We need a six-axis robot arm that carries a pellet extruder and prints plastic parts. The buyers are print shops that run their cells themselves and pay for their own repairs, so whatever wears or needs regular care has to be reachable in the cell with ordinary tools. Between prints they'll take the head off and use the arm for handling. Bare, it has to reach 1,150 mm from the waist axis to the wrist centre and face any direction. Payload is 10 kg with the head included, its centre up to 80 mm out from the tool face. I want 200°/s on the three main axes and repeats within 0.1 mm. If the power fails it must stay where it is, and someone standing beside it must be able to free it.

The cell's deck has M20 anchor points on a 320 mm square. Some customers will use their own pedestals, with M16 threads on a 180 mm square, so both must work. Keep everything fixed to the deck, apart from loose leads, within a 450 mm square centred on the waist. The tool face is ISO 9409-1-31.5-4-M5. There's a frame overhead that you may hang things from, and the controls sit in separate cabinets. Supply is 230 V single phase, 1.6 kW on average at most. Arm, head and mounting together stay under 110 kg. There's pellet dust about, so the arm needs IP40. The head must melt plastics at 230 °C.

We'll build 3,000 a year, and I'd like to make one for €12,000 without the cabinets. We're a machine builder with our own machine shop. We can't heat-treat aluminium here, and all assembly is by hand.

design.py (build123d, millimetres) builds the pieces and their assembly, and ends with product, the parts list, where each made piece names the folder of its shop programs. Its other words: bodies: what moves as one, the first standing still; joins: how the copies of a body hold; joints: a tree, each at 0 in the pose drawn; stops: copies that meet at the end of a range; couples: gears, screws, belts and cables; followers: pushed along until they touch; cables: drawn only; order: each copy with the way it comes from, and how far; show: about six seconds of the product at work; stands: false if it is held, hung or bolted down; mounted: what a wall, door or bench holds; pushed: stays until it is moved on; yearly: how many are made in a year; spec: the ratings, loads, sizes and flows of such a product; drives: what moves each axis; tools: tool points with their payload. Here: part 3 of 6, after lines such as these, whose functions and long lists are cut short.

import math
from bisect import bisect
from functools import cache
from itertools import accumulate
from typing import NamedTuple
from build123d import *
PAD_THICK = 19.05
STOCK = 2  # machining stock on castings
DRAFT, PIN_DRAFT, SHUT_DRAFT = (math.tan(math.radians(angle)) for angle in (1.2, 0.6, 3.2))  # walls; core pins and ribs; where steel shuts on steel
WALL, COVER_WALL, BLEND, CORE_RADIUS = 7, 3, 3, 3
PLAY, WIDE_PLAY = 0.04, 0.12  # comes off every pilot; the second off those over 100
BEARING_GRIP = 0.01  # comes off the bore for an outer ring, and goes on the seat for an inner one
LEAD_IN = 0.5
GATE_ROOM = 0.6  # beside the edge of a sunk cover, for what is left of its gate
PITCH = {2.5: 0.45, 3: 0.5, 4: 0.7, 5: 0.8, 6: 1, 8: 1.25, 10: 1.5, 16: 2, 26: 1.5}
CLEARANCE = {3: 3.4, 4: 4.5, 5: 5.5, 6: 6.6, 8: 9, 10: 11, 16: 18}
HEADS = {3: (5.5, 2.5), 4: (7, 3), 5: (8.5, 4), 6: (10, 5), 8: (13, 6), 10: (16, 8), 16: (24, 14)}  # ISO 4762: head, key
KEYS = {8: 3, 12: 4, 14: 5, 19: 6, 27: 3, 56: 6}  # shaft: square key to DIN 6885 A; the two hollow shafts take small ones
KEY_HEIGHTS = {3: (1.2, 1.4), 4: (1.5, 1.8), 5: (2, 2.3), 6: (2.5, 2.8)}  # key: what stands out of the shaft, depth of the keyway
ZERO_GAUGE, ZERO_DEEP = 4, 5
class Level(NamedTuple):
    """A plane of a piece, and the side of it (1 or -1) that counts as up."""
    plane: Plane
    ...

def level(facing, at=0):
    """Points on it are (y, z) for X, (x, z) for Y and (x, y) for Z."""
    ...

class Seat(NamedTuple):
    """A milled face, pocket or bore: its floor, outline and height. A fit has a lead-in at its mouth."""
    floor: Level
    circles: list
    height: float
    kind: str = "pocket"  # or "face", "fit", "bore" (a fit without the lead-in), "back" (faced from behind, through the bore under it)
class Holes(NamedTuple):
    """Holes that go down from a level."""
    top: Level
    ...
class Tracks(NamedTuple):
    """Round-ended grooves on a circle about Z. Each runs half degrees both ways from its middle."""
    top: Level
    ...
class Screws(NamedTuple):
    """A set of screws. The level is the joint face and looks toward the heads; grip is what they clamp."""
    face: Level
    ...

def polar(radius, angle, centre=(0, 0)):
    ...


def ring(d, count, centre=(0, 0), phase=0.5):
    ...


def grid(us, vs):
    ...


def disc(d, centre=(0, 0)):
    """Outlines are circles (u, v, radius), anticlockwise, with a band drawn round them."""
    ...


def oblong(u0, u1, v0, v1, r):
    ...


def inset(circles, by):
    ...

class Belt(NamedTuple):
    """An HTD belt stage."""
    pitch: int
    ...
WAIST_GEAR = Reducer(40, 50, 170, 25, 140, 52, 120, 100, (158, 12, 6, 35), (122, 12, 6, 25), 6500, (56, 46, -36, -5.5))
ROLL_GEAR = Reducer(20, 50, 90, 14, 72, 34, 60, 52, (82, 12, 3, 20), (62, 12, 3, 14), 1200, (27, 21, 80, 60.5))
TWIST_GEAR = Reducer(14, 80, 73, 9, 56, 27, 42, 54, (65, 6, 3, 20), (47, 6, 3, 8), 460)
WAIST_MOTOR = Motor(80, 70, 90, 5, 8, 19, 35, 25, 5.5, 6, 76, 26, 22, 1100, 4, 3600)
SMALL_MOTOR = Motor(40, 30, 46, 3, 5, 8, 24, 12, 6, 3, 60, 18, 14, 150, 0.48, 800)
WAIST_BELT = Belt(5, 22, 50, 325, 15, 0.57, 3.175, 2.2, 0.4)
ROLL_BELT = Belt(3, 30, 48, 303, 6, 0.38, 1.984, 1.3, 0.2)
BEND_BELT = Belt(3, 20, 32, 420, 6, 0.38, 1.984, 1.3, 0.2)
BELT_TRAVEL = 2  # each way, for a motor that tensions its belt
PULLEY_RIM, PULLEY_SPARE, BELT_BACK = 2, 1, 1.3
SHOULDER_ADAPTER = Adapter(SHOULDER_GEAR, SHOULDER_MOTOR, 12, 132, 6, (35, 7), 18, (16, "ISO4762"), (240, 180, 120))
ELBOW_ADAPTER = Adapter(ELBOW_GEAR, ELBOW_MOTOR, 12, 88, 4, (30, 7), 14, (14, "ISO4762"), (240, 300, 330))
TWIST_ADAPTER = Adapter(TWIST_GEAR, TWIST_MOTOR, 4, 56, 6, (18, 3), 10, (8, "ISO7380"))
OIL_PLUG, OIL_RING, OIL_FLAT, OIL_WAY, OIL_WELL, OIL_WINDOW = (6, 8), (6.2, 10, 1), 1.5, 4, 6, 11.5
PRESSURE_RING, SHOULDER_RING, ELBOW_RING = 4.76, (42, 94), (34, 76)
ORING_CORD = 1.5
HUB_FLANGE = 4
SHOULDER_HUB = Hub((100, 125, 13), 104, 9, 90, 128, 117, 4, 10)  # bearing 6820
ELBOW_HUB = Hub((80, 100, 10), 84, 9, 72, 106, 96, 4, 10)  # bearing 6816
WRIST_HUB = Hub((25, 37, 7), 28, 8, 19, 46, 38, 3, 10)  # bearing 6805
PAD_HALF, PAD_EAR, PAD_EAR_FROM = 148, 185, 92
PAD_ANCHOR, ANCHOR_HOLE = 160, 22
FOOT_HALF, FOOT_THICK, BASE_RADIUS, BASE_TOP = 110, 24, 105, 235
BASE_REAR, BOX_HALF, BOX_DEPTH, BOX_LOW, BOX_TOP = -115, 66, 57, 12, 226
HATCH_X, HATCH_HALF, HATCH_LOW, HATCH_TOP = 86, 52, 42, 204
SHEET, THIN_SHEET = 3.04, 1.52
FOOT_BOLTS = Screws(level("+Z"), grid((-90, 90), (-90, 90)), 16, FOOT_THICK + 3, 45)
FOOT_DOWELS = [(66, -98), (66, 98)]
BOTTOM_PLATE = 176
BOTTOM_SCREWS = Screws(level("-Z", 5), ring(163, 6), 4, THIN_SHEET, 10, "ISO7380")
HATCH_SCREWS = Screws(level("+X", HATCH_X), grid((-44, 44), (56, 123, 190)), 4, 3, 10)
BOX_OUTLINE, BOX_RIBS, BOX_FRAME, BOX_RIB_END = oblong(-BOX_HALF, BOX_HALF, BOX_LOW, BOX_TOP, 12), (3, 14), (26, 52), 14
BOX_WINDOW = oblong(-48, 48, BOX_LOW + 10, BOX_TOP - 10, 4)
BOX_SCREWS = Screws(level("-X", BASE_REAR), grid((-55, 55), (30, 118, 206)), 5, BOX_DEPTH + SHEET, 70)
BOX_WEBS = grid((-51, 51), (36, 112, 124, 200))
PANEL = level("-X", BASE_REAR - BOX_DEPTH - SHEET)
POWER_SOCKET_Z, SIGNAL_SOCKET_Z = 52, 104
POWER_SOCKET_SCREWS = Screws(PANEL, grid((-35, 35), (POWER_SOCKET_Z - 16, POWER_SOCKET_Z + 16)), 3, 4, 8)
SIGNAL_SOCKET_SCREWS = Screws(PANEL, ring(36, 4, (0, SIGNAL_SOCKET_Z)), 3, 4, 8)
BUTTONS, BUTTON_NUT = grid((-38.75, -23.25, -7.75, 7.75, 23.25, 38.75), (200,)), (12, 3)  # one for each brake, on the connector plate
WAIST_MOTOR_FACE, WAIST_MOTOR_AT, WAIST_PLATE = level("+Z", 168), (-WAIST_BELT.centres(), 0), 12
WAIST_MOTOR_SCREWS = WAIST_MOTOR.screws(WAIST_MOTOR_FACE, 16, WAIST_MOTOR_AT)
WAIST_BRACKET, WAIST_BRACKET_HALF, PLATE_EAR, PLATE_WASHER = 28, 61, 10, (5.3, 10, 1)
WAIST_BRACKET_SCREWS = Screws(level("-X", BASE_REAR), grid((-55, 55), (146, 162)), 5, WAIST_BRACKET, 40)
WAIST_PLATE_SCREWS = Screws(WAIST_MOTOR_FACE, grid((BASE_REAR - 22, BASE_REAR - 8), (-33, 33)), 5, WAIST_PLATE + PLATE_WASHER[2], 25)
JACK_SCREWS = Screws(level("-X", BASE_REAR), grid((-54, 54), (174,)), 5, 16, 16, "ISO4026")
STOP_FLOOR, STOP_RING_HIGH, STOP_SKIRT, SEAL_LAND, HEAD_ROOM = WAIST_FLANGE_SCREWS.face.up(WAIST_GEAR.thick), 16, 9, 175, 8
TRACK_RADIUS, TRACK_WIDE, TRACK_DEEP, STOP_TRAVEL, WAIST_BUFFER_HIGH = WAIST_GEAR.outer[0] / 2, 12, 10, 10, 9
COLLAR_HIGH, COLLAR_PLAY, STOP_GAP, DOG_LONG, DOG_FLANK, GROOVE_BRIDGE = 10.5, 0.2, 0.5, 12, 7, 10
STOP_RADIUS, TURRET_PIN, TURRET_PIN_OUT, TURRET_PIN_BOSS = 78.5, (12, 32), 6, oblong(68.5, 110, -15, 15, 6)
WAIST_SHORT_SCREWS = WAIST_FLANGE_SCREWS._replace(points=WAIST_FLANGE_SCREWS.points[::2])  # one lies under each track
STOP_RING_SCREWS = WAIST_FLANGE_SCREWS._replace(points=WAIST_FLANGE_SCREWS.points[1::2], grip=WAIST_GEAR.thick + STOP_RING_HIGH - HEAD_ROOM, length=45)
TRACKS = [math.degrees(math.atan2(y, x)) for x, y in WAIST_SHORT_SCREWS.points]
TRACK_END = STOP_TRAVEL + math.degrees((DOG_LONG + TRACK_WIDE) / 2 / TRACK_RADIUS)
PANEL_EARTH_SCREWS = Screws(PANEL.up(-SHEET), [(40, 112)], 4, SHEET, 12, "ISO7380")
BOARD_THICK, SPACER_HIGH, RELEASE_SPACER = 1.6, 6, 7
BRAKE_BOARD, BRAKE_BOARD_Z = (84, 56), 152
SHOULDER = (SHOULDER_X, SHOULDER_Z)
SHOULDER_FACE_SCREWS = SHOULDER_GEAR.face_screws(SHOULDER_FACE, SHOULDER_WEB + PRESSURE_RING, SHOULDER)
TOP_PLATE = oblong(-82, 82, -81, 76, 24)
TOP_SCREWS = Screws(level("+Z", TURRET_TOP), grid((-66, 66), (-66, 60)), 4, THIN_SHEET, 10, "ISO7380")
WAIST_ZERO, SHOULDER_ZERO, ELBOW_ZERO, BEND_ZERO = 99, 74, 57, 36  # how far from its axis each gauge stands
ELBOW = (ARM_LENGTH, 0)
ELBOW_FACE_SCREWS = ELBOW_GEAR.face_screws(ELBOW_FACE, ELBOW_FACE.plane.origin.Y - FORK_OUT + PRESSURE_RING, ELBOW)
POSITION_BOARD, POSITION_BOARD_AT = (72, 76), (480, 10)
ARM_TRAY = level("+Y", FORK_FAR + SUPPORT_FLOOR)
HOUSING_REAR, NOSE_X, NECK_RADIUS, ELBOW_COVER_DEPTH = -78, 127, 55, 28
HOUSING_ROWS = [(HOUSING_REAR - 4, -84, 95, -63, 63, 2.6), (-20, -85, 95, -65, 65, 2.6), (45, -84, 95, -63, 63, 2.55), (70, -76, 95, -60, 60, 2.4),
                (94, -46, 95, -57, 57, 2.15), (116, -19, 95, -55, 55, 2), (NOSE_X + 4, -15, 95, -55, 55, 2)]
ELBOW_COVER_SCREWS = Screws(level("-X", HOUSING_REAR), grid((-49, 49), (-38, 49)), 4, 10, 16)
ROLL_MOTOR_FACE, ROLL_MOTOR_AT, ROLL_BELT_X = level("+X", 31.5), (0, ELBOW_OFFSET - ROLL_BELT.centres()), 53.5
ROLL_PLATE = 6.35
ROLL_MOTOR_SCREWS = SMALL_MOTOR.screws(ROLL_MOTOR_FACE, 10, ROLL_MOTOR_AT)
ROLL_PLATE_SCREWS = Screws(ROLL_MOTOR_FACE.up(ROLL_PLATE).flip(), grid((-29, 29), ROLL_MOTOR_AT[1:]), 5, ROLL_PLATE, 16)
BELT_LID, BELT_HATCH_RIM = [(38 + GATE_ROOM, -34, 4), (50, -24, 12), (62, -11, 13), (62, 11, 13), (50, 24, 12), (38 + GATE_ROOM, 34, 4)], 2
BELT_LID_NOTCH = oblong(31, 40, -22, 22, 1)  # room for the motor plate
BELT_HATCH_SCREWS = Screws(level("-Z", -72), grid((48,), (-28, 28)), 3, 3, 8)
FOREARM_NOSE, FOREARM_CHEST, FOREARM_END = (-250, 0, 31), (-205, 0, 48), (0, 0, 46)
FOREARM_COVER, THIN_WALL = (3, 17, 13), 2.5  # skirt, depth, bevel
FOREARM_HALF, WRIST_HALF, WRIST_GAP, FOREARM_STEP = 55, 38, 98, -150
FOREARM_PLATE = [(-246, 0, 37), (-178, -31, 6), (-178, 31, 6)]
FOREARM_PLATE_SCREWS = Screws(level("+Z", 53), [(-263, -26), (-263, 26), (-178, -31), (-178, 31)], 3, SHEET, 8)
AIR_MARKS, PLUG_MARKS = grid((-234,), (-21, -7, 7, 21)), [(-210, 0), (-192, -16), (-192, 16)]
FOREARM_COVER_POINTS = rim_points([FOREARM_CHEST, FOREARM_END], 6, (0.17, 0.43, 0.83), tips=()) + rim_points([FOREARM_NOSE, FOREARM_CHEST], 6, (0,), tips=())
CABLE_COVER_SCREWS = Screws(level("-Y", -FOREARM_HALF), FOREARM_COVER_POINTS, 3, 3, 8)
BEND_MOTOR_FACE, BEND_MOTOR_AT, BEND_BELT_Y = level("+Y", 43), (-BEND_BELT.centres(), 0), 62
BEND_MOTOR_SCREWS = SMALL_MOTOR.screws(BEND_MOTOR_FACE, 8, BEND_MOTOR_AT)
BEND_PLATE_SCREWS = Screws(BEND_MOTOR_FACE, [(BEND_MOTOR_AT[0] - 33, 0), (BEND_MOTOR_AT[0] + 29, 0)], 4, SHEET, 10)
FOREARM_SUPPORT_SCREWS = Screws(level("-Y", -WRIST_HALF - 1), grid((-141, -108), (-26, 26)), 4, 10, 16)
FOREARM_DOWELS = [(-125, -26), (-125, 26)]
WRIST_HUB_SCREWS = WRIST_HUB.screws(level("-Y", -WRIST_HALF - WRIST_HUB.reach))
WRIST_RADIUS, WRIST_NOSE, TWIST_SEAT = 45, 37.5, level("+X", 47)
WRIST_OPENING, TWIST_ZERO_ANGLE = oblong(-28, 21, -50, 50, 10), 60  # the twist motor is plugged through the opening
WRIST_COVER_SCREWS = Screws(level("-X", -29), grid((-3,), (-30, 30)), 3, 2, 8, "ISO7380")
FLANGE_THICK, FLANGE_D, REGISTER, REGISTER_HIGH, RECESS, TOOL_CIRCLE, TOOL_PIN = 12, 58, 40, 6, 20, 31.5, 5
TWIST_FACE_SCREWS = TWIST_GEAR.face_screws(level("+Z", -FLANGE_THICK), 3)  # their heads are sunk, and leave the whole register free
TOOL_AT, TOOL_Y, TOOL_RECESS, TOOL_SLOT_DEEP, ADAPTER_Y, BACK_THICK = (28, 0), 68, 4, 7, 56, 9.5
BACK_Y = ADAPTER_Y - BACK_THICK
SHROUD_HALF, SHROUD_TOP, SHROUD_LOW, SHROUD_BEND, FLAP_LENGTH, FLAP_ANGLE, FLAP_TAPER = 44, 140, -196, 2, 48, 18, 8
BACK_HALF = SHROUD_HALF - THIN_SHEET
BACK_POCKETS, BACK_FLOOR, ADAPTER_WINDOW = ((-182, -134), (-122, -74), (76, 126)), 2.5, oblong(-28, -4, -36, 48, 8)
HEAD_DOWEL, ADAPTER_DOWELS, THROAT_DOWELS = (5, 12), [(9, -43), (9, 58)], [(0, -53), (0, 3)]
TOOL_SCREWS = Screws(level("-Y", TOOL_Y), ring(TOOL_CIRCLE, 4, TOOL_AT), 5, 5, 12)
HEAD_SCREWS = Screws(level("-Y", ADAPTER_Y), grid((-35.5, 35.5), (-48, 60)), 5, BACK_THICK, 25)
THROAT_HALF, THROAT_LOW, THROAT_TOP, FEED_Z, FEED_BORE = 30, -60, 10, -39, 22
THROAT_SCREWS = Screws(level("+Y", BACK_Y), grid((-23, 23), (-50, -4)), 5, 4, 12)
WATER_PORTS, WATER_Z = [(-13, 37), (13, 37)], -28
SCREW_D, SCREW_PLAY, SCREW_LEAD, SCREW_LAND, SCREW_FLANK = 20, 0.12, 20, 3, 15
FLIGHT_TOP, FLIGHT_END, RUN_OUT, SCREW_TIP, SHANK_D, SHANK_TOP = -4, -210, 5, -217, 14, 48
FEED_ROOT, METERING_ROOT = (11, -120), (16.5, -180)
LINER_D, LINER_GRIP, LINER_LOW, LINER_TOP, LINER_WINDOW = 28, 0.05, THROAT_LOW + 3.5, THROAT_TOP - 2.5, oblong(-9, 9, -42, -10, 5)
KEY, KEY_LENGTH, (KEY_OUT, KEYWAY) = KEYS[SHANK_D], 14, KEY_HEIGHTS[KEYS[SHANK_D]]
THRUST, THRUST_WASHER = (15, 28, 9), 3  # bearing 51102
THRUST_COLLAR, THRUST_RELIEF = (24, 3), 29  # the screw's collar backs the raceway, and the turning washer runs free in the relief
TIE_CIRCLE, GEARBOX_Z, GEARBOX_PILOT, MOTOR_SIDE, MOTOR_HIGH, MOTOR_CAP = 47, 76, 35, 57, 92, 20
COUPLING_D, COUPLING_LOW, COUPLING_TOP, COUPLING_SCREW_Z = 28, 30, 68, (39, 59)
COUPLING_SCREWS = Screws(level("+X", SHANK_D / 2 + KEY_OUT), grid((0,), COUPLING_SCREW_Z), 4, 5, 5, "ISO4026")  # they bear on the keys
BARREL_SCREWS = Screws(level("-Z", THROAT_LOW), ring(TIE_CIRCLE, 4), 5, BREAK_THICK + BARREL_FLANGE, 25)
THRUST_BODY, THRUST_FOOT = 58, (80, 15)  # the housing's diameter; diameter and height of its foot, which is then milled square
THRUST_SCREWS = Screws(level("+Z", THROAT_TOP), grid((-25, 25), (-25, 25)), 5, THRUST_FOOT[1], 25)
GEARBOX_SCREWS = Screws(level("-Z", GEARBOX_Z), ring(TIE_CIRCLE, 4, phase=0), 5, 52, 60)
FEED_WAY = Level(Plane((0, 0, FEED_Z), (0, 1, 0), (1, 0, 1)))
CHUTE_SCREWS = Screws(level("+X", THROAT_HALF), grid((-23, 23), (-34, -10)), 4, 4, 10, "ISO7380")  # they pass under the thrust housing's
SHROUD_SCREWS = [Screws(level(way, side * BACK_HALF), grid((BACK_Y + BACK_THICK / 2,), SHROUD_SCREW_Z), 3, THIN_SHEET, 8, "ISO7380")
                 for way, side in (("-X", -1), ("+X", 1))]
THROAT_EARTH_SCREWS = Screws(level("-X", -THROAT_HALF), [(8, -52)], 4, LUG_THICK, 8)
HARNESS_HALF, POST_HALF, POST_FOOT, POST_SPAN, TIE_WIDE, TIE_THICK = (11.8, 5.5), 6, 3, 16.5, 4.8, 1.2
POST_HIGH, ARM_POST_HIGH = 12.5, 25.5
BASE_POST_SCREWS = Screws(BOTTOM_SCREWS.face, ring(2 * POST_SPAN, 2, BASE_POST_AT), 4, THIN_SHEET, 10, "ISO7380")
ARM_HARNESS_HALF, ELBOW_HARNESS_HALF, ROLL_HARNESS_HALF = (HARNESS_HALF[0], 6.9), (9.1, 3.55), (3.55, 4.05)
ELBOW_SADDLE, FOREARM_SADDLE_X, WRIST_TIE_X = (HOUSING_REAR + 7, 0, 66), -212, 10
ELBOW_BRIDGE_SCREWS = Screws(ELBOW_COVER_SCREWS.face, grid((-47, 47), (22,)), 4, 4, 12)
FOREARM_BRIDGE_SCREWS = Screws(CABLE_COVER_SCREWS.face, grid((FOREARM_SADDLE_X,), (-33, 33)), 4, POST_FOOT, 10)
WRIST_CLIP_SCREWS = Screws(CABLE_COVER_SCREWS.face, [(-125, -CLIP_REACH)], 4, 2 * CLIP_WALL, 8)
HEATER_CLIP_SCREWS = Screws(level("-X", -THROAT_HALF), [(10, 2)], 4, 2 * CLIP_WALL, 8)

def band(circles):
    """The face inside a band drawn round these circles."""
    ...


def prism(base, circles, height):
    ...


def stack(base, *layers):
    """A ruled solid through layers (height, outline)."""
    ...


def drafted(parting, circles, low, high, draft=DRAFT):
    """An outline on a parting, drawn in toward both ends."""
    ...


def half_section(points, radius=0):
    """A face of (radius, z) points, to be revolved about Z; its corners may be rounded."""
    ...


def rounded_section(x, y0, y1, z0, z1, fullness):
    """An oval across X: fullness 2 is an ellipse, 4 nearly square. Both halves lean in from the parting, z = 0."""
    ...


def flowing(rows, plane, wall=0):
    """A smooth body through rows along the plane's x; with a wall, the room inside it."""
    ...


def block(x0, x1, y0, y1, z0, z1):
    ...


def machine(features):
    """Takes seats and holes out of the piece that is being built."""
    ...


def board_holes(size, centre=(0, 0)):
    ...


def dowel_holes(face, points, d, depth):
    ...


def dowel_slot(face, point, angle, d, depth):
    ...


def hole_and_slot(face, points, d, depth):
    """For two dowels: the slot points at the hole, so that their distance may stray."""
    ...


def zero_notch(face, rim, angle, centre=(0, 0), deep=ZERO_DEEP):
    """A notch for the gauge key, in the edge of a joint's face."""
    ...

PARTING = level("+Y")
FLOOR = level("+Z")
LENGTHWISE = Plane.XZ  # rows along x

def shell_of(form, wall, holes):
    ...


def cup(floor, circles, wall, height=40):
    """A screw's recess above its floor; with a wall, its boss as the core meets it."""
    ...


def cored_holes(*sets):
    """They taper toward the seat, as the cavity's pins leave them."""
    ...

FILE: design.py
def elbow_cover_form(wall):
    _, low, high, near, far, fullness = HOUSING_ROWS[0]
    seat, points, m, grip = ELBOW_COVER_SCREWS[:4]
    layers = [(-wall, wall), (12 - 0.3 * wall, 1 + wall), (ELBOW_COVER_DEPTH - 3 - 0.8 * wall, 13 + 0.6 * wall), (ELBOW_COVER_DEPTH - wall, 34)]
    with BuildPart() as form:
        add(Solid.make_loft([LENGTHWISE * rounded_section(HOUSING_REAR - h, low + by, high - by, near + by, far - by, fullness) for h, by in layers], ruled=True))
        add([cup(seat.up(grip), [(y, z, 5.5), (1.3 * y, z, 6)], wall) for y, z in points], mode=Mode.SUBTRACT)
        if wall:
            add([cup(seat, disc(m, point), 0.7 * wall, grip + wall) for point in points], mode=Mode.SUBTRACT)
            add([cup(seat, [(y, z, 0), (1.3 * y, z, 0)], 0.3 * wall, grip + wall) for y, z in points], mode=Mode.SUBTRACT)
    return form.part


def make_elbow_cover():
    return shell_of(elbow_cover_form, COVER_WALL, cored_holes(ELBOW_COVER_SCREWS))


def base_hatch_form(wall):
    """It lies flush with the column."""
    seat, points, _, grip = HATCH_SCREWS[:4]
    with BuildPart() as form:
        add(Rot(0, 0, 180) * drafted(FLOOR.up(-STOCK), disc(2 * (BASE_RADIUS + 1 - wall)), 0, BASE_TOP))
        add(drafted(seat.up(-wall), inset(oblong(-HATCH_HALF, HATCH_HALF, HATCH_LOW + 0.5, HATCH_TOP - 0.5, 4), wall), 0, 30), mode=Mode.INTERSECT)
        add([cup(seat if wall else seat.up(grip), [(y, z, 5), (1.4 * y, z, 6)], wall) for y, z in points], mode=Mode.SUBTRACT)
    return form.part


def make_base_hatch():
    return shell_of(base_hatch_form, THIN_WALL, cored_holes(HATCH_SCREWS))


def belt_hatch_form(wall):
    """It follows the housing's belly, and stands as proud of it as its rim is thick."""
    seat, points, _, grip = BELT_HATCH_SCREWS[:4]
    with BuildPart() as form:
        add(Pos(0, 0, wall - BELT_HATCH_RIM) * flowing(HOUSING_ROWS, LENGTHWISE))
        add(drafted(seat.up(-wall), inset(BELT_LID, wall), 0, 20), mode=Mode.INTERSECT)
        add([cup(seat if wall else seat.up(grip), [(x, y, 3.5), (x, 1.5 * y, 4)], wall) for x, y in points], mode=Mode.SUBTRACT)
        if wall:
            add(drafted(seat.up(-wall), BELT_LID_NOTCH, 0, wall + BELT_TRAVEL + 2, SHUT_DRAFT))
    return form.part


def make_belt_hatch():
    return shell_of(belt_hatch_form, COVER_WALL, cored_holes(BELT_HATCH_SCREWS))


def wrist_cover_form(wall):
    """A piece of the wrist's barrel, open toward both cheeks."""
    seat, points, _, grip = WRIST_COVER_SCREWS[:4]
    with BuildPart() as form:
        add(drafted(PARTING, disc(2 * (WRIST_RADIUS + 1 - wall)), -2 * WRIST_HALF, 2 * WRIST_HALF))
        add(drafted(seat.up(-wall), inset(WRIST_OPENING, GATE_ROOM - 2 * wall), 0, 25, SHUT_DRAFT if wall else DRAFT), mode=Mode.INTERSECT)
        add([cup(seat if wall else seat.up(grip), [(y, z, 3.5), (y, 1.5 * z, 4)], 0.7 * wall) for y, z in points], mode=Mode.SUBTRACT)
    return form.part


def make_wrist_cover():
    return shell_of(wrist_cover_form, COVER_WALL, cored_holes(WRIST_COVER_SCREWS))


def connector_box_form(wall):
    """Each side has two ribs and a frame for the rating plate. Webs inside take the screws' load."""
    seat, low, high = BOX_SCREWS.face, BOX_LOW + BOX_RIB_END, BOX_TOP - BOX_RIB_END
    neck = inset(BOX_OUTLINE, wall + BOX_DEPTH * DRAFT)
    with BuildPart() as form:
        add(stack(seat, (-wall, inset(BOX_OUTLINE, wall)), (BOX_DEPTH - 2 - wall, neck), (BOX_DEPTH - wall, inset(neck, 2))))
        if wall:
            for y, z in BOX_WEBS:
                add(drafted(seat.up(-wall), [(y, z, 0.25 * wall), (1.4 * y, z, 0.25 * wall)], 0, BOX_DEPTH + 1, -PIN_DRAFT), mode=Mode.SUBTRACT)
        else:
            for side in (level("-Y", 2 - BOX_HALF), level("+Y", BOX_HALF - 2)):
                frame = oblong(BASE_REAR - BOX_FRAME[1], BASE_REAR - BOX_FRAME[0], low, high, 8)
                add(drafted(side, frame, 0, 4) - drafted(side, inset(frame, COVER_WALL), 0, 4, -DRAFT))
                add([drafted(side, oblong(BASE_REAR - at - COVER_WALL, BASE_REAR - at, low, high, 1.2), 0, 4) for at in BOX_RIBS])
    return form.part

def make_connector_box():
    with BuildPart() as box:
        add(shell_of(connector_box_form, COVER_WALL, []))
        for outline in (BOX_WINDOW, *(disc(CLEARANCE[5], point) for point in BOX_SCREWS.points)):
            add(drafted(BOX_SCREWS.face.up(BOX_DEPTH - COVER_WALL), outline, 0, COVER_WALL, -DRAFT), mode=Mode.SUBTRACT)
    return box.part


# ================================================================ turned pieces: a profile of (radius, z), then the holes
def turned(profile, cuts=()):
    with BuildPart() as piece:
        with BuildSketch(Plane.XZ):
            Polygon(*profile, align=None)
        revolve(axis=Axis.Z)
        machine(cuts)
    return piece.part


def pilot_radius(d):
    return (d - (WIDE_PLAY if d > 100 else PLAY)) / 2


def adapter_profile(adapter):
    gear, motor, c = adapter.gear, adapter.motor, LEAD_IN
    low, spigot, seal = -adapter.thick - adapter.boss, pilot_radius(adapter.spigot), adapter.seal[0] / 2
    groove, squeezed, shaft = gear.pilot / 2 + 1.3 * ORING_CORD, 0.8 * ORING_CORD, motor.land / 2 + 1
    return [(groove, 0), (gear.flange / 2 - c, 0), (gear.flange / 2, -c), (gear.flange / 2, -adapter.thick), (spigot, -adapter.thick),
            (spigot, low + c), (spigot - c, low), (motor.pilot / 2 + c, low), (motor.pilot / 2, low + c), (motor.pilot / 2, low + 3),
            (shaft, low + 3), (shaft, -3 - adapter.seal[1]), (seal, -3 - adapter.seal[1]), (seal, -3 - c), (seal + c, -3),
            (gear.pilot / 2, -3), (gear.pilot / 2, -squeezed), (groove, -squeezed)]


def oil_well_radius(adapter):
    """The wells reach out to the reducer's teeth, the lowest place of the bath."""
    return 1.27 * adapter.gear.size - OIL_WELL / 2


def adapter_cuts(adapter):
    circle, count, m, _ = adapter.gear.outer
    flat, wells = adapter.gear.flange / 2 - OIL_FLAT, [polar(oil_well_radius(adapter), angle) for angle in adapter.ports]
    flats = [Seat(FLOOR.up(-adapter.thick - 0.5), [(*polar(side, angle + 90, polar(flat + 7, angle)), 7) for side in (-17, 17)], adapter.thick + 0.5)
             for angle in adapter.ports]
    return [Holes(level("-Z", -adapter.thick), ring(circle, count), CLEARANCE[m], adapter.thick + 1), adapter.motor_screws().tapped(),
            *flats, *([Holes(FLOOR, wells, OIL_WELL, (adapter.thick + OIL_WELL) / 2)] if wells else [])]


def oil_ways(adapter):
    m, length = OIL_PLUG
    deep = adapter.gear.flange / 2 - OIL_FLAT - oil_well_radius(adapter)
    return [holes for port in adapter.oil_ports() for holes in (Holes(port, [(0, 0)], OIL_WAY, deep), Holes(port, [(0, 0)], m, length + 1, "tap"))]


def make_shoulder_adapter():
    return turned(adapter_profile(SHOULDER_ADAPTER), adapter_cuts(SHOULDER_ADAPTER) + oil_ways(SHOULDER_ADAPTER))


def make_elbow_adapter():
    return turned(adapter_profile(ELBOW_ADAPTER), adapter_cuts(ELBOW_ADAPTER) + oil_ways(ELBOW_ADAPTER))


def make_twist_adapter():
    return turned(adapter_profile(TWIST_ADAPTER), adapter_cuts(TWIST_ADAPTER))


def hub_profile(hub):
    c, seat, neck, bore = LEAD_IN, (hub.bearing[0] + BEARING_GRIP) / 2, pilot_radius(hub.neck), hub.bore / 2
    end = -hub.reach - hub.bearing[2]
    return [(bore + 1, HUB_FLANGE), (hub.flange / 2 - c, HUB_FLANGE), (hub.flange / 2, HUB_FLANGE - c), (hub.flange / 2, 0), (neck, 0),
            (neck, 2 * c - hub.reach), (neck - c, c - hub.reach), (seat, c - hub.reach), (seat, end + c), (seat - c, end),
            (bore + 1, end), (bore, end + 1), (bore, HUB_FLANGE - 1)]


def hub_cuts(hub):
    return [hub.screws(FLOOR).clear()]


def make_shoulder_hub():
    return turned(hub_profile(SHOULDER_HUB), hub_cuts(SHOULDER_HUB))


def make_elbow_hub():
    return turned(hub_profile(ELBOW_HUB), hub_cuts(ELBOW_HUB))


def make_wrist_hub():
    return turned(hub_profile(WRIST_HUB), hub_cuts(WRIST_HUB))


class Pulley(NamedTuple):
    """The belt runs on z = 0; rim and hub lie under it. The keyway lies toward +x, and the set screw bears on the key."""
    belt: Belt
    teeth: int
    bore: float
    hub: tuple  # diameter, length
    m: float

    def half(self):
        return self.belt.width / 2 + PULLEY_SPARE

    def screw_z(self):
        return -self.half() - PULLEY_RIM - self.hub[1] / 2 if self.hub else 0

    def groove_radius(self):
        return self.belt.radius(self.teeth) - self.belt.depth + self.belt.groove / 2

    def key(self):
        """Its width, and how far from the axis key and keyway end."""
        return KEYS[self.bore], *(self.bore / 2 + high for high in KEY_HEIGHTS[KEYS[self.bore]])

    def set_hole(self):
        outside = self.hub[0] / 2 if self.hub else self.belt.radius(self.teeth)
        return Holes(level("+X", outside), [(0, self.screw_z())], self.m, outside - self.bore / 2 + 3 * PITCH[self.m], "tap")

    def profile(self):
        r, half, bore, c = self.belt.radius(self.teeth), self.half(), self.bore / 2, 0.3
        rim = -half - PULLEY_RIM
        hub = [(self.hub[0] / 2, rim), (self.hub[0] / 2, rim - self.hub[1])] if self.hub else []
        end = hub[-1][1] if hub else rim
        return [(bore + c, half), (r, half), (r, -half), (r + 2, -half), (r + 2, rim), *hub, (bore + c, end), (bore, end + c), (bore, half - c)]


WAIST_PINION, WAIST_WHEEL = Pulley(WAIST_BELT, WAIST_BELT.pinion, 19, (34, 10), 5), Pulley(WAIST_BELT, WAIST_BELT.wheel, 56, (72, 10), 5)
ROLL_PINION, ROLL_WHEEL = Pulley(ROLL_BELT, ROLL_BELT.pinion, 8, (21, 10), 3), Pulley(ROLL_BELT, ROLL_BELT.wheel, 27, (40, 8), 3)
BEND_PINION, BEND_WHEEL = Pulley(BEND_BELT, BEND_BELT.pinion, 8, (21, 7), 3), Pulley(BEND_BELT, BEND_BELT.wheel, 12, (), 3)


def toothed(pulley):
    r, (key, _, keyway) = pulley.belt.radius(pulley.teeth), pulley.key()
    with BuildSketch() as teeth:
        Circle(r)
        with PolarLocations(pulley.groove_radius() + 1, pulley.teeth):
            SlotCenterToCenter(2, pulley.belt.groove, mode=Mode.SUBTRACT)
        fillet([corner for corner in teeth.vertices() if math.hypot(corner.X, corner.Y) > r - 0.01], pulley.belt.tip)
    with BuildPart() as wheel:
        add(turned(pulley.profile()))
        add(Pos(0, 0, -pulley.half()) * make_ring(pulley.bore + 2, 2 * r + 2, 2 * pulley.half()), mode=Mode.SUBTRACT)
        extrude(pierced(teeth.sketch, ([(0, 0)], pulley.bore + 2)), amount=pulley.half(), both=True)
        machine([pulley.set_hole()])
        add(block(0, keyway, -key / 2, key / 2, -30, 30), mode=Mode.SUBTRACT)
    return wheel.part


def make_waist_motor_pulley():
    return toothed(WAIST_PINION)


def make_waist_input_pulley():
    return toothed(WAIST_WHEEL)


def make_roll_motor_pulley():
    return toothed(ROLL_PINION)


def make_roll_input_pulley():
    return toothed(ROLL_WHEEL)


def make_bend_motor_pulley():
    return toothed(BEND_PINION)


def make_bend_input_pulley():
    return toothed(BEND_WHEEL)


def sleeve_profile(gear, length, wall, press):
    """A tube that keeps the cables off a hollow input shaft; it is pressed into the reducer's end shield."""
    r = gear.shaft[1] / 2 - 1
    return [(r - wall + 1, 2), (r + 2, 2), (r + 2, 0), (r + press / 2, 0), (r + press / 2, -6), (r - 0.2, -7), (r - 0.2, -length),
            (r - wall + 0.4, -length), (r - wall, 0.4 - length), (r - wall, 1)]


WAIST_SLEEVE, ROLL_SLEEVE = sleeve_profile(WAIST_GEAR, 94, 3, 0.08), sleeve_profile(ROLL_GEAR, 84, 1.5, 0.06)


def make_waist_sleeve():
    return turned(WAIST_SLEEVE)


def make_roll_sleeve():
    return turned(ROLL_SLEEVE)


def stop_ring_profile(stock=0):
    """Its skirt centres it on the reducer's flange. Its rim is unbroken, with a lead-in for the seal's lip."""
    c, bore, pilot, rim = LEAD_IN, WAIST_GEAR.body / 2 + 0.6, (WAIST_GEAR.flange + WIDE_PLAY) / 2, SEAL_LAND / 2
    return [(bore + c, 0), (pilot, 0), (pilot, c - STOP_SKIRT), (pilot + c, -STOP_SKIRT), (rim + stock, -STOP_SKIRT),
            (rim + stock, STOP_RING_HIGH - 3 * (0.8 + stock)), (rim - 0.8, STOP_RING_HIGH), (bore, STOP_RING_HIGH), (bore, c)]


def stop_ring_cuts():
    top, head = FLOOR.up(STOP_RING_HIGH), HEADS[STOP_RING_SCREWS.m][0] + 1
    return [Tracks(top, TRACK_RADIUS, TRACKS, TRACK_END, TRACK_WIDE, TRACK_DEEP), Holes(top, STOP_RING_SCREWS.points, head, HEAD_ROOM, "flat"),
            Holes(top, STOP_RING_SCREWS.points, CLEARANCE[STOP_RING_SCREWS.m], STOP_RING_HIGH + 0.5),
            Holes(top, WAIST_SHORT_SCREWS.points, head, STOP_RING_HIGH + 0.5)]


def make_stop_ring():
    return turned(stop_ring_profile(), stop_ring_cuts())


def stop_collar_profile():
    """It lies on z = 0, and the rib that its dogs are cut from hangs below."""
    c, bore, rim, low = LEAD_IN, WAIST_GEAR.body / 2 + COLLAR_PLAY, SEAL_LAND / 2 - STOP_GAP, STOP_GAP - TRACK_DEEP
    inner, outer = (TRACK_RADIUS + side * (TRACK_WIDE / 2 - STOP_GAP) for side in (-1, 1))
    return [(bore + c, 0), (inner, 0), (inner, low + c), (inner + c, low), (outer - c, low), (outer, low + c), (outer, 0), (rim, 0),
            (rim, COLLAR_HIGH - 2.4), (rim - 0.8, COLLAR_HIGH), (bore, COLLAR_HIGH), (bore, c)]


def stop_collar_cuts():
    """The pin's groove, and the bays between the dogs, whose hollow flanks cup the buffers."""
    groove, pitch = TURRET_PIN[0] + 2 * STOP_GAP, 360 / len(TRACKS)
    return [Tracks(FLOOR.up(COLLAR_HIGH), STOP_RADIUS, [0], 180 - math.degrees((GROOVE_BRIDGE + groove) / 2 / STOP_RADIUS), groove, TURRET_PIN_OUT),
            Tracks(level("-Z", STOP_GAP - TRACK_DEEP), TRACK_RADIUS, [middle + pitch / 2 for middle in TRACKS],
                   pitch / 2 - math.degrees((DOG_LONG / 2 + DOG_FLANK) / TRACK_RADIUS), 2 * DOG_FLANK, TRACK_DEEP - STOP_GAP)]


def make_stop_collar():
    return turned(stop_collar_profile(), stop_collar_cuts())


def tool_flange_profile():
    c, register, pilot = LEAD_IN, (REGISTER - PLAY) / 2, TWIST_GEAR.face_pilot / 2
    return [(RECESS / 2 + c, 0), (register - c, 0), (register, -c), (register, -REGISTER_HIGH), (FLANGE_D / 2 - c, -REGISTER_HIGH),
            (FLANGE_D / 2, -REGISTER_HIGH - c), (FLANGE_D / 2, -FLANGE_THICK - 2), (pilot + c, -FLANGE_THICK - 2),
            (pilot, -FLANGE_THICK - 2 + c), (pilot, -FLANGE_THICK), (RECESS / 2, -FLANGE_THICK), (RECESS / 2, -c)]


def tool_flange_cuts():
    shoulder = FLOOR.up(-REGISTER_HIGH)
    return [Holes(FLOOR, ring(TOOL_CIRCLE, 4), 5, FLANGE_THICK + 2, "tap"), dowel_holes(FLOOR, [(TOOL_CIRCLE / 2, 0)], TOOL_PIN, FLANGE_THICK + 1),
            Holes(shoulder, TWIST_FACE_SCREWS.points, 6, FLANGE_THICK - REGISTER_HIGH - TWIST_FACE_SCREWS.grip, "flat"), TWIST_FACE_SCREWS.clear(),
            zero_notch(shoulder, FLANGE_D / 2, TWIST_ZERO_ANGLE, deep=4)]


def make_tool_flange():
    return turned(tool_flange_profile(), tool_flange_cuts())


# ================================================================ milled and cut plates
def plate(face, outline, thick, cuts=()):
    with BuildPart() as piece:
        extrude(face.plane * outline, amount=thick, dir=face.plane.z_dir * face.way)
        machine(cuts)
    return piece.part


def pierced(outline, *holes):
    """A flat blank: an outline less holes (points, diameter) and slots (points, width, travel, angle)."""
    with BuildSketch() as blank:
        add(outline)
        for points, d, *slot in holes:
            with Locations(*points):
                if slot:
                    SlotCenterToCenter(slot[0], d, rotation=slot[1], mode=Mode.SUBTRACT)
                else:
                    Circle(d / 2, mode=Mode.SUBTRACT)
    return blank.sketch


def rounded_polygon(corners, radius):
    with BuildSketch() as outline:
        Polygon(*corners, align=None)
        fillet(outline.vertices(), radius)
    return outline.sketch


def pad_blank():
    slope = PAD_EAR_FROM + PAD_EAR - PAD_HALF
    ear = [(PAD_HALF, PAD_EAR_FROM), (PAD_EAR, slope), (PAD_EAR, PAD_EAR), (slope, PAD_EAR), (PAD_EAR_FROM, PAD_HALF)]
    corners = [Vector(corner).rotate(Axis.Z, 90 * k) for k in range(4) for corner in ear]
    return pierced(rounded_polygon(corners, 12), (grid((-PAD_ANCHOR, PAD_ANCHOR), (-PAD_ANCHOR, PAD_ANCHOR)), ANCHOR_HOLE))


def pad_cuts():
    return [FOOT_BOLTS.tapped(PAD_THICK + 5), dowel_holes(FLOOR, FOOT_DOWELS, 8, PAD_THICK + 1)]


def make_pad():
    return plate(FLOOR.flip(), pad_blank(), PAD_THICK, pad_cuts())


def bottom_plate_blank():
    return pierced(band(disc(BOTTOM_PLATE)), (BOTTOM_SCREWS.points + BASE_POST_SCREWS.points, CLEARANCE[4]))


def make_bottom_plate():
    return plate(BOTTOM_SCREWS.face, bottom_plate_blank(), THIN_SHEET)


def turret_plate_blank():
    return pierced(band(TOP_PLATE), (TOP_SCREWS.points, CLEARANCE[4]))


def make_turret_plate():
    return plate(TOP_SCREWS.face, turret_plate_blank(), THIN_SHEET)


def forearm_plate_blank():
    return pierced(band(FOREARM_PLATE), (FOREARM_PLATE_SCREWS.points, CLEARANCE[3]))


def forearm_plate_cuts():
    """Dimples that mark where four air fittings and three sockets can be added."""
    return [Holes(FOREARM_PLATE_SCREWS.face.up(SHEET), marks, d, 0.8, "flat") for marks, d in ((AIR_MARKS, 10), (PLUG_MARKS, 6))]


def make_forearm_plate():
    return plate(FOREARM_PLATE_SCREWS.face, forearm_plate_blank(), SHEET, forearm_plate_cuts())


BRAKE_BOARD_SCREWS = Screws(PANEL.up(-SHEET).flip(), board_holes(BRAKE_BOARD, (0, BRAKE_BOARD_Z)), 3, RELEASE_SPACER + BOARD_THICK, 12)
POSITION_BOARD_SCREWS = Screws(ARM_TRAY, board_holes(POSITION_BOARD, POSITION_BOARD_AT), 3, SPACER_HIGH + BOARD_THICK, 12)


def connector_plate_blank():
    window = band(oblong(-27, 27, POWER_SOCKET_Z - 17, POWER_SOCKET_Z + 17, 3))
    return pierced(band(inset(BOX_OUTLINE, 3.5)) - window, ([(0, SIGNAL_SOCKET_Z)], 23), (BOX_SCREWS.points, CLEARANCE[5]),
                   (PANEL_EARTH_SCREWS.points, CLEARANCE[4]), (BUTTONS, 10.5))


def connector_plate_cuts():
    return [Holes(PANEL, POWER_SOCKET_SCREWS.points + SIGNAL_SOCKET_SCREWS.points + BRAKE_BOARD_SCREWS.points, 3, SHEET + 1, "tap")]


def make_connector_plate():
    return plate(PANEL.flip(), connector_plate_blank(), SHEET, connector_plate_cuts())


def roll_motor_plate_blank():
    """Its slots tension the belt."""
    z, ear = ROLL_MOTOR_AT[1], 7.5
    wide, high = ROLL_PLATE_SCREWS.points[-1][0] + ear, BELT_TRAVEL + ear
    with BuildSketch() as outline:
        add([band(oblong(-21, 21, z - 21, z + 21, 6)), band(oblong(-wide, wide, z - high, z + high, ear))])
    return pierced(outline.sketch, ([ROLL_MOTOR_AT], SMALL_MOTOR.pilot + 0.4), (ROLL_PLATE_SCREWS.points, CLEARANCE[5], 2 * BELT_TRAVEL, 90))


def roll_motor_plate_cuts():
    return [ROLL_MOTOR_SCREWS.tapped(ROLL_PLATE + 2)]


def make_roll_motor_plate():
    return plate(ROLL_MOTOR_FACE, roll_motor_plate_blank(), ROLL_PLATE, roll_motor_plate_cuts())


def bend_motor_plate_blank():
    """Its slots tension the belt."""
    x = BEND_MOTOR_AT[0]
    return pierced(band(oblong(x - 41, x + 37, -23, 23, 6)), ([BEND_MOTOR_AT], SMALL_MOTOR.pilot + 0.4), (BEND_PLATE_SCREWS.points, CLEARANCE[4], 3, 0))


def make_bend_motor_plate():
    return plate(BEND_MOTOR_FACE, bend_motor_plate_blank(), SHEET, [BEND_MOTOR_SCREWS.tapped()])


def waist_motor_plate_outline():
    ear, tail, half = BASE_REAR - BELT_TRAVEL - 1, BASE_REAR - WAIST_BRACKET - 3, WAIST_MOTOR.side / 2 + 2
    side = [(tail, -half), (ear - PLATE_EAR, -half), (ear - PLATE_EAR, -WAIST_BRACKET_HALF), (ear, -WAIST_BRACKET_HALF), (ear, -half),
            (WAIST_MOTOR_AT[0] + half - 1, -half)]
    with BuildSketch() as outline:
        Polygon(*side, *((x, -y) for x, y in reversed(side)), align=None)
        fillet([v for v in outline.vertices() if abs(v.Y) < 50], 5)
    return outline.sketch


def waist_motor_plate_cuts():
    top = WAIST_MOTOR_FACE.up(WAIST_PLATE + 0.5).flip()
    slots = [Seat(top, [(x + side * BELT_TRAVEL, y, CLEARANCE[WAIST_PLATE_SCREWS.m] / 2) for side in (-1, 1)], WAIST_PLATE + 0.5)
             for x, y in WAIST_PLATE_SCREWS.points]
    return [Seat(top, disc(WAIST_MOTOR.pilot, WAIST_MOTOR_AT), WAIST_PLATE + 0.5, "fit"), WAIST_MOTOR_SCREWS.tapped(WAIST_PLATE + 2), *slots]


def jack_holes():
    return Holes(JACK_SCREWS.face.up(BELT_TRAVEL + 1 + PLATE_EAR), JACK_SCREWS.points, JACK_SCREWS.m, PLATE_EAR + 2, "tap")


def make_waist_motor_plate():
    return plate(WAIST_MOTOR_FACE, waist_motor_plate_outline(), WAIST_PLATE, [*waist_motor_plate_cuts(), jack_holes()])


def waist_motor_bracket_outline():
    top = WAIST_MOTOR_FACE.plane.origin.Z
    return band(oblong(-WAIST_BRACKET_HALF, WAIST_BRACKET_HALF, top - WAIST_BRACKET, top, 2))


def waist_motor_bracket_cuts():
    return [WAIST_BRACKET_SCREWS.clear(), WAIST_PLATE_SCREWS.tapped()]


def make_waist_motor_bracket():
    return plate(WAIST_BRACKET_SCREWS.face, waist_motor_bracket_outline(), WAIST_BRACKET, waist_motor_bracket_cuts())


def forearm_support_outline():
    return band([(FOREARM_STEP + 2.5, 45, 2), (FOREARM_STEP + 2.5, -45, 2), FOREARM_END])


def forearm_support_cuts():
    outside, thick = CABLE_COVER_SCREWS.face, FOREARM_HALF - WRIST_HALF - 1
    seat = WRIST_HUB_SCREWS.face
    return [Seat(seat, [(-88, 0, 20), (0, 0, 30)], thick - WRIST_HUB.reach + 1), Seat(seat.up(-8), disc(WRIST_HUB.neck), 8, "fit"),
            WRIST_HUB_SCREWS.tapped(9), FOREARM_SUPPORT_SCREWS.sunk(thick - FOREARM_SUPPORT_SCREWS.grip), FOREARM_SUPPORT_SCREWS.clear(),
            *hole_and_slot(outside, FOREARM_DOWELS, 4, thick + 1), WRIST_CLIP_SCREWS.tapped(), dowel_holes(outside, [(0, BEND_ZERO)], ZERO_GAUGE, thick + 1),
            Holes(outside, [p for p in FOREARM_COVER_POINTS if p[0] > FOREARM_STEP], 3, 6, "tap")]


def make_forearm_support():
    return plate(FOREARM_SUPPORT_SCREWS.face, forearm_support_outline(), FOREARM_HALF - WRIST_HALF - 1, forearm_support_cuts())


def ring_seat(screws):
    return screws.face.up(screws.grip - PRESSURE_RING)


def pressure_ring_blank(screws, centre, size):
    return pierced(band(disc(size[1], centre)), ([centre], size[0]), (screws.points, CLEARANCE[screws.m]))


def make_shoulder_pressure_ring():
    return plate(ring_seat(SHOULDER_FACE_SCREWS), pressure_ring_blank(SHOULDER_FACE_SCREWS, SHOULDER, SHOULDER_RING), PRESSURE_RING)


def make_elbow_pressure_ring():
    return plate(ring_seat(ELBOW_FACE_SCREWS), pressure_ring_blank(ELBOW_FACE_SCREWS, ELBOW, ELBOW_RING), PRESSURE_RING)


def circuit_board(size):
    return plate(FLOOR, pierced(band(oblong(-size[0] / 2, size[0] / 2, -size[1] / 2, size[1] / 2, 2)), (board_holes(size), 3.2)), BOARD_THICK)


def make_position_board():
    return circuit_board(POSITION_BOARD)


def make_brake_release_board():
    return circuit_board(BRAKE_BOARD)


def post_channel(high, wall=0):
    """The room under a post's saddle, open below and at both ends."""
    half = HARNESS_HALF[0] - 0.2
    return Solid.make_loft([Wire.make_rect(2 * (half + (high - z) * SHUT_DRAFT), 2 * (2.8 + wall + (high - z) * DRAFT), Plane.XY.offset(z))
                            for z in (0, high - POST_FOOT + wall)])


def harness_post(high):
    """The harness lies along y on its top, and a cable tie goes through it."""
    with BuildPart() as post:
        add(drafted(FLOOR, [(side * POST_SPAN, 0, POST_HALF + 0.6) for side in (-1, 1)], 0, POST_FOOT))
        add(post_channel(high, POST_FOOT))
        fillet(post.faces().sort_by(Axis.Z)[-1].edges(), 1)
        add(post_channel(high), mode=Mode.SUBTRACT)
        machine([Holes(FLOOR.up(POST_FOOT), ring(2 * POST_SPAN, 2, phase=0), CLEARANCE[4], POST_FOOT)])
    return post.part


def make_harness_post():
    return harness_post(POST_HIGH)


def make_arm_harness_post():
    return harness_post(ARM_POST_HIGH)


def make_elbow_harness_bridge():
    """It spans the housing's rear window. The leads from the elbow are tied on its tongue, behind a lip, and turn down at its back."""
    screws, (x, _, top), half = ELBOW_BRIDGE_SCREWS, ELBOW_SADDLE, ELBOW_HARNESS_HALF[0]
    tongue = oblong(-half, half, top - 2.9, top, 1)
    with BuildPart() as bridge:
        add([drafted(screws.face, [(y, z, POST_HALF), (math.copysign(3, y), top - 7, POST_HALF)], 0, screws.grip) for y, z in screws.points])
        add(drafted(screws.face, oblong(-half - 1, half + 1, top - 12, top, 1), 0, screws.grip))
        add(drafted(screws.face.flip(), tongue, 0, x + POST_HALF - HOUSING_REAR, PIN_DRAFT))
        add(prism(level("+X", x + 3), oblong(2 - half, half - 2, top - 5, top - 1, 1), 2.5))
        machine([screws.clear()])
    return bridge.part


def make_forearm_harness_bridge():
    """It spans the forearm's cable window. The tie goes through its two slots, and holds the end of the roll's coil."""
    screws, half = FOREARM_BRIDGE_SCREWS, ROLL_HARNESS_HALF[0]
    with BuildPart() as bridge:
        add(prism(screws.face, [(*point, POST_HALF + 1.5) for point in screws.points], screws.grip))
        fillet(bridge.faces().sort_by(Axis.Y)[0].edges(), 1)
        with Locations(*(screws.face.at(FOREARM_SADDLE_X, side * (half + 1.25)) for side in (-1, 1))):
            Box(5.6, 2.5, 2 * screws.grip, mode=Mode.SUBTRACT)
        machine([screws.clear()])
    return bridge.part


# ================================================================ the head
def tool_adapter_outline():
    (x0, z0), _, _, (x1, z1) = HEAD_SCREWS.points
    return band([(x0, z0, 7), (x1, z0, 7), (*TOOL_AT, 26), (x1, z1, 7), (x0, z1, 7)])


def tool_adapter_cuts():
    """The register centres it; the flange's dowel stands in a slot that points at the register, and only keeps it from turning."""
    front, floor, thick = HEAD_SCREWS.face, level("+Y", TOOL_Y), TOOL_Y + TOOL_RECESS - ADAPTER_Y
    return [TOOL_SCREWS.sunk(TOOL_Y - ADAPTER_Y - TOOL_SCREWS.grip), TOOL_SCREWS.clear(), HEAD_SCREWS.tapped(thick + 2),
            Seat(front.up(-thick - 0.5), ADAPTER_WINDOW, thick + 0.5), dowel_holes(front, ADAPTER_DOWELS, HEAD_DOWEL[0], HEAD_DOWEL[1] / 2 + 1),
            Seat(floor, disc(REGISTER, TOOL_AT), TOOL_RECESS, "fit"), dowel_slot(floor, polar(TOOL_CIRCLE / 2, 0, TOOL_AT), 0, TOOL_PIN, TOOL_SLOT_DEEP)]


def make_tool_adapter():
    return plate(HEAD_SCREWS.face.flip(), tool_adapter_outline(), TOOL_Y + TOOL_RECESS - ADAPTER_Y, tool_adapter_cuts())


def back_plate_outline():
    return band(oblong(-BACK_HALF, BACK_HALF, SHROUD_LOW, SHROUD_TOP, 4))

def back_plate_cuts():
    """The pockets are blind, as the plate is the rear wall of the guard round the heaters."""
    back = level("+Y", ADAPTER_Y)
    pockets = [Seat(back.up(BACK_FLOOR - BACK_THICK), oblong(-26, 26, z0, z1, 8), BACK_THICK - BACK_FLOOR) for z0, z1 in BACK_POCKETS]
    return [*pockets, THROAT_SCREWS.sunk(BACK_THICK - THROAT_SCREWS.grip), THROAT_SCREWS.clear(), HEAD_SCREWS.clear_from_behind(),
            *(cut for dowels in (ADAPTER_DOWELS, THROAT_DOWELS) for cut in hole_and_slot(back, dowels, HEAD_DOWEL[0], BACK_THICK + 0.5)),
            *(screws.tapped() for screws in SHROUD_SCREWS)]


def make_back_plate():
    return plate(THROAT_SCREWS.face, back_plate_outline(), BACK_THICK, back_plate_cuts())


def throat_outline():
    return band(oblong(-THROAT_HALF, THROAT_HALF, -THROAT_HALF, BACK_Y, 2))


def throat_cuts():
    top = level("+Z", THROAT_TOP)
    side, water = level("-X", -THROAT_HALF), [(WATER_PORTS[0][1], WATER_Z)]
    return [Seat(FLOOR.up(LINER_TOP), disc(34), THROAT_TOP - LINER_TOP, "fit"), Seat(FLOOR.up(LINER_LOW), disc(LINER_D), LINER_TOP - LINER_LOW, "fit"),
            Seat(FLOOR.up(THROAT_LOW - 0.5), disc(26), LINER_LOW - THROAT_LOW + 0.5, "bore"),
            BARREL_SCREWS.tapped(), THRUST_SCREWS.tapped(),
            Holes(top, WATER_PORTS, 5, THROAT_TOP - WATER_Z + 3), Holes(top, WATER_PORTS, 6, 8, "tap"),
            Holes(side, water, 4.2, THROAT_HALF + WATER_PORTS[1][0]), Holes(side, water, 5, 8, "tap"),
            THROAT_SCREWS.tapped(), CHUTE_SCREWS.tapped(), THROAT_EARTH_SCREWS.tapped(), HEATER_CLIP_SCREWS.tapped(),
            dowel_holes(THROAT_SCREWS.face, THROAT_DOWELS, HEAD_DOWEL[0], HEAD_DOWEL[1] / 2 + 1), Seat(FEED_WAY.up(8), disc(FEED_BORE), 46)]


def make_throat():
    return plate(level("+Z", THROAT_LOW), throat_outline(), THROAT_TOP - THROAT_LOW, throat_cuts())


def feed_liner_profile(stock=0):
    c, bore, r = LEAD_IN + stock, SCREW_D / 2 - stock, (LINER_D + LINER_GRIP) / 2 + stock
    return [(bore + c, LINER_TOP), (r, LINER_TOP), (r, LINER_LOW + c), (r - c, LINER_LOW), (bore, LINER_LOW), (bore, LINER_TOP - c)]


def feed_liner_cuts():
    return [Seat(level("+X", 2), LINER_WINDOW, LINER_D / 2)]


def make_feed_liner():
    """Hardened and ground. It guides the screw's journal and flight through the throat, and its window's edge cuts the pellets."""
    return turned(feed_liner_profile(), feed_liner_cuts())


def thrust_housing_profile():
    c, seat, spigot, bore = LEAD_IN, THROAT_TOP + 1 + THRUST[2], 17 - PLAY / 2, (THRUST[1] - BEARING_GRIP) / 2
    body, foot, top = THRUST_BODY / 2, THRUST_FOOT[0] / 2, THROAT_TOP + THRUST_FOOT[1]
    return [(GEARBOX_PILOT / 2 + c, GEARBOX_Z), (body, GEARBOX_Z), (body, top), (foot, top), (foot, THROAT_TOP), (spigot, THROAT_TOP),
            (spigot, THROAT_TOP - 2 + c), (spigot - c, THROAT_TOP - 2), (THRUST_RELIEF / 2, THROAT_TOP - 2),
            (THRUST_RELIEF / 2, seat - THRUST_WASHER), (bore, seat - THRUST_WASHER + 2 * c),
            (bore, seat), (9, seat), (9, seat + 8), (GEARBOX_PILOT / 2, seat + 8), (GEARBOX_PILOT / 2, GEARBOX_Z - c)]


def thrust_housing_cuts():
    key_hole = Level(Plane((*polar(THROAT_HALF, 225), COUPLING_SCREW_Z[0]), z_dir=(-1, -1, 0)))
    half, end = THROAT_HALF - 0.3, THROAT_HALF + 20
    sides = [oblong(half, end, -end, end, 5), oblong(-end, -half, -end, end, 5), oblong(-end, end, half, end, 5), oblong(-end, end, -end, -half, 5)]
    return [*(Seat(FLOOR.up(THROAT_TOP - 0.5), side, THRUST_FOOT[1] + 1) for side in sides), THRUST_SCREWS.clear(),
            GEARBOX_SCREWS.sunk(GEARBOX_Z - THROAT_TOP - GEARBOX_SCREWS.grip), GEARBOX_SCREWS.clear_from_behind(),
            Holes(key_hole, [(0, 0)], 8, 15, "flat")]


def make_thrust_housing():
    return turned(thrust_housing_profile(), thrust_housing_cuts())


def coupling_profile():
    c, r, bore = LEAD_IN, COUPLING_D / 2, SHANK_D / 2
    return [(bore + c, COUPLING_TOP), (r, COUPLING_TOP), (r, COUPLING_LOW), (bore + c, COUPLING_LOW), (bore, COUPLING_LOW + c), (bore, COUPLING_TOP - c)]


def coupling_cuts():
    return [Holes(level("+X", COUPLING_D / 2), grid((0,), COUPLING_SCREW_Z), COUPLING_SCREWS.m, 9, "tap")]


def make_coupling():
    with BuildPart() as coupling:
        add(turned(coupling_profile(), coupling_cuts()))
        add(block(0, SHANK_D / 2 + KEYWAY, -KEY / 2, KEY / 2, COUPLING_LOW, COUPLING_TOP), mode=Mode.SUBTRACT)
    return coupling.part


def key_seat(z):
    return Seat(COUPLING_SCREWS.face.up(-KEY), [(0, z + side * (KEY_LENGTH - KEY) / 2, KEY / 2) for side in (-1, 1)], KEY)


def feed_screw_profile(stock=0):
    """Before the channel is cut."""
    r, shank, seat = (d / 2 + stock for d in (SCREW_D - SCREW_PLAY, SHANK_D - 0.02, THRUST[0] + BEARING_GRIP))
    shoulder, step, root = THROAT_TOP + 1, THROAT_TOP + 8, METERING_ROOT[0] / 2
    collar, under = THRUST_COLLAR[0] / 2, shoulder - THRUST_COLLAR[1]
    return [(0, SHANK_TOP), (shank - LEAD_IN - stock, SHANK_TOP), (shank, SHANK_TOP - LEAD_IN - stock), (shank, step), (seat, step), (seat, shoulder),
            (collar, shoulder), (collar, under), (r + LEAD_IN, under), (r, under - LEAD_IN), (r, FLIGHT_END), (root, FLIGHT_END),
            (root + SCREW_TIP - FLIGHT_END, SCREW_TIP), (0, SCREW_TIP)]


def channel_half(d):
    """Half the width of the screw's channel at a diameter."""
    return (SCREW_LEAD - SCREW_LAND - (SCREW_D - d) * math.tan(math.radians(SCREW_FLANK))) / 2


def feed_screw_cuts():
    return [key_seat(COUPLING_SCREW_Z[0])]


def make_feed_screw():
    """One right-hand flight, which carries the pellets down the barrel and presses the melt out."""
    profile, low, high = feed_screw_profile(), FEED_ROOT[0] - 2, SCREW_D + 2
    turn = Solid.sweep(half_section([(d / 2, side * channel_half(d)) for d, side in ((low, -1), (high, -1), (high, 1), (low, 1))]),
                       Wire([Edge.make_helix(SCREW_LEAD, SCREW_LEAD, SCREW_D / 2)]), is_frenet=True)
    root = [(d / 2, z) for d, z in ((SCREW_D - SCREW_PLAY, FLIGHT_TOP + RUN_OUT), (FEED_ROOT[0], FLIGHT_TOP + RUN_OUT), FEED_ROOT, METERING_ROOT)]
    with BuildPart() as screw:
        add(Rot(0, 0, 25) * prism(FLOOR.up(FLIGHT_END), disc(SCREW_D - SCREW_PLAY), FLIGHT_TOP - FLIGHT_END))
        for z in range(FLIGHT_END - SCREW_LEAD, FLIGHT_TOP + SCREW_LEAD // 2, SCREW_LEAD):
            add(Pos(0, 0, z) * turn, mode=Mode.SUBTRACT, clean=False)
        revolve(Rot(0, 0, 40) * half_section([*profile[:10], *root, *profile[11:]]), Axis.Z, clean=False)
        machine(feed_screw_cuts())
    return screw.part
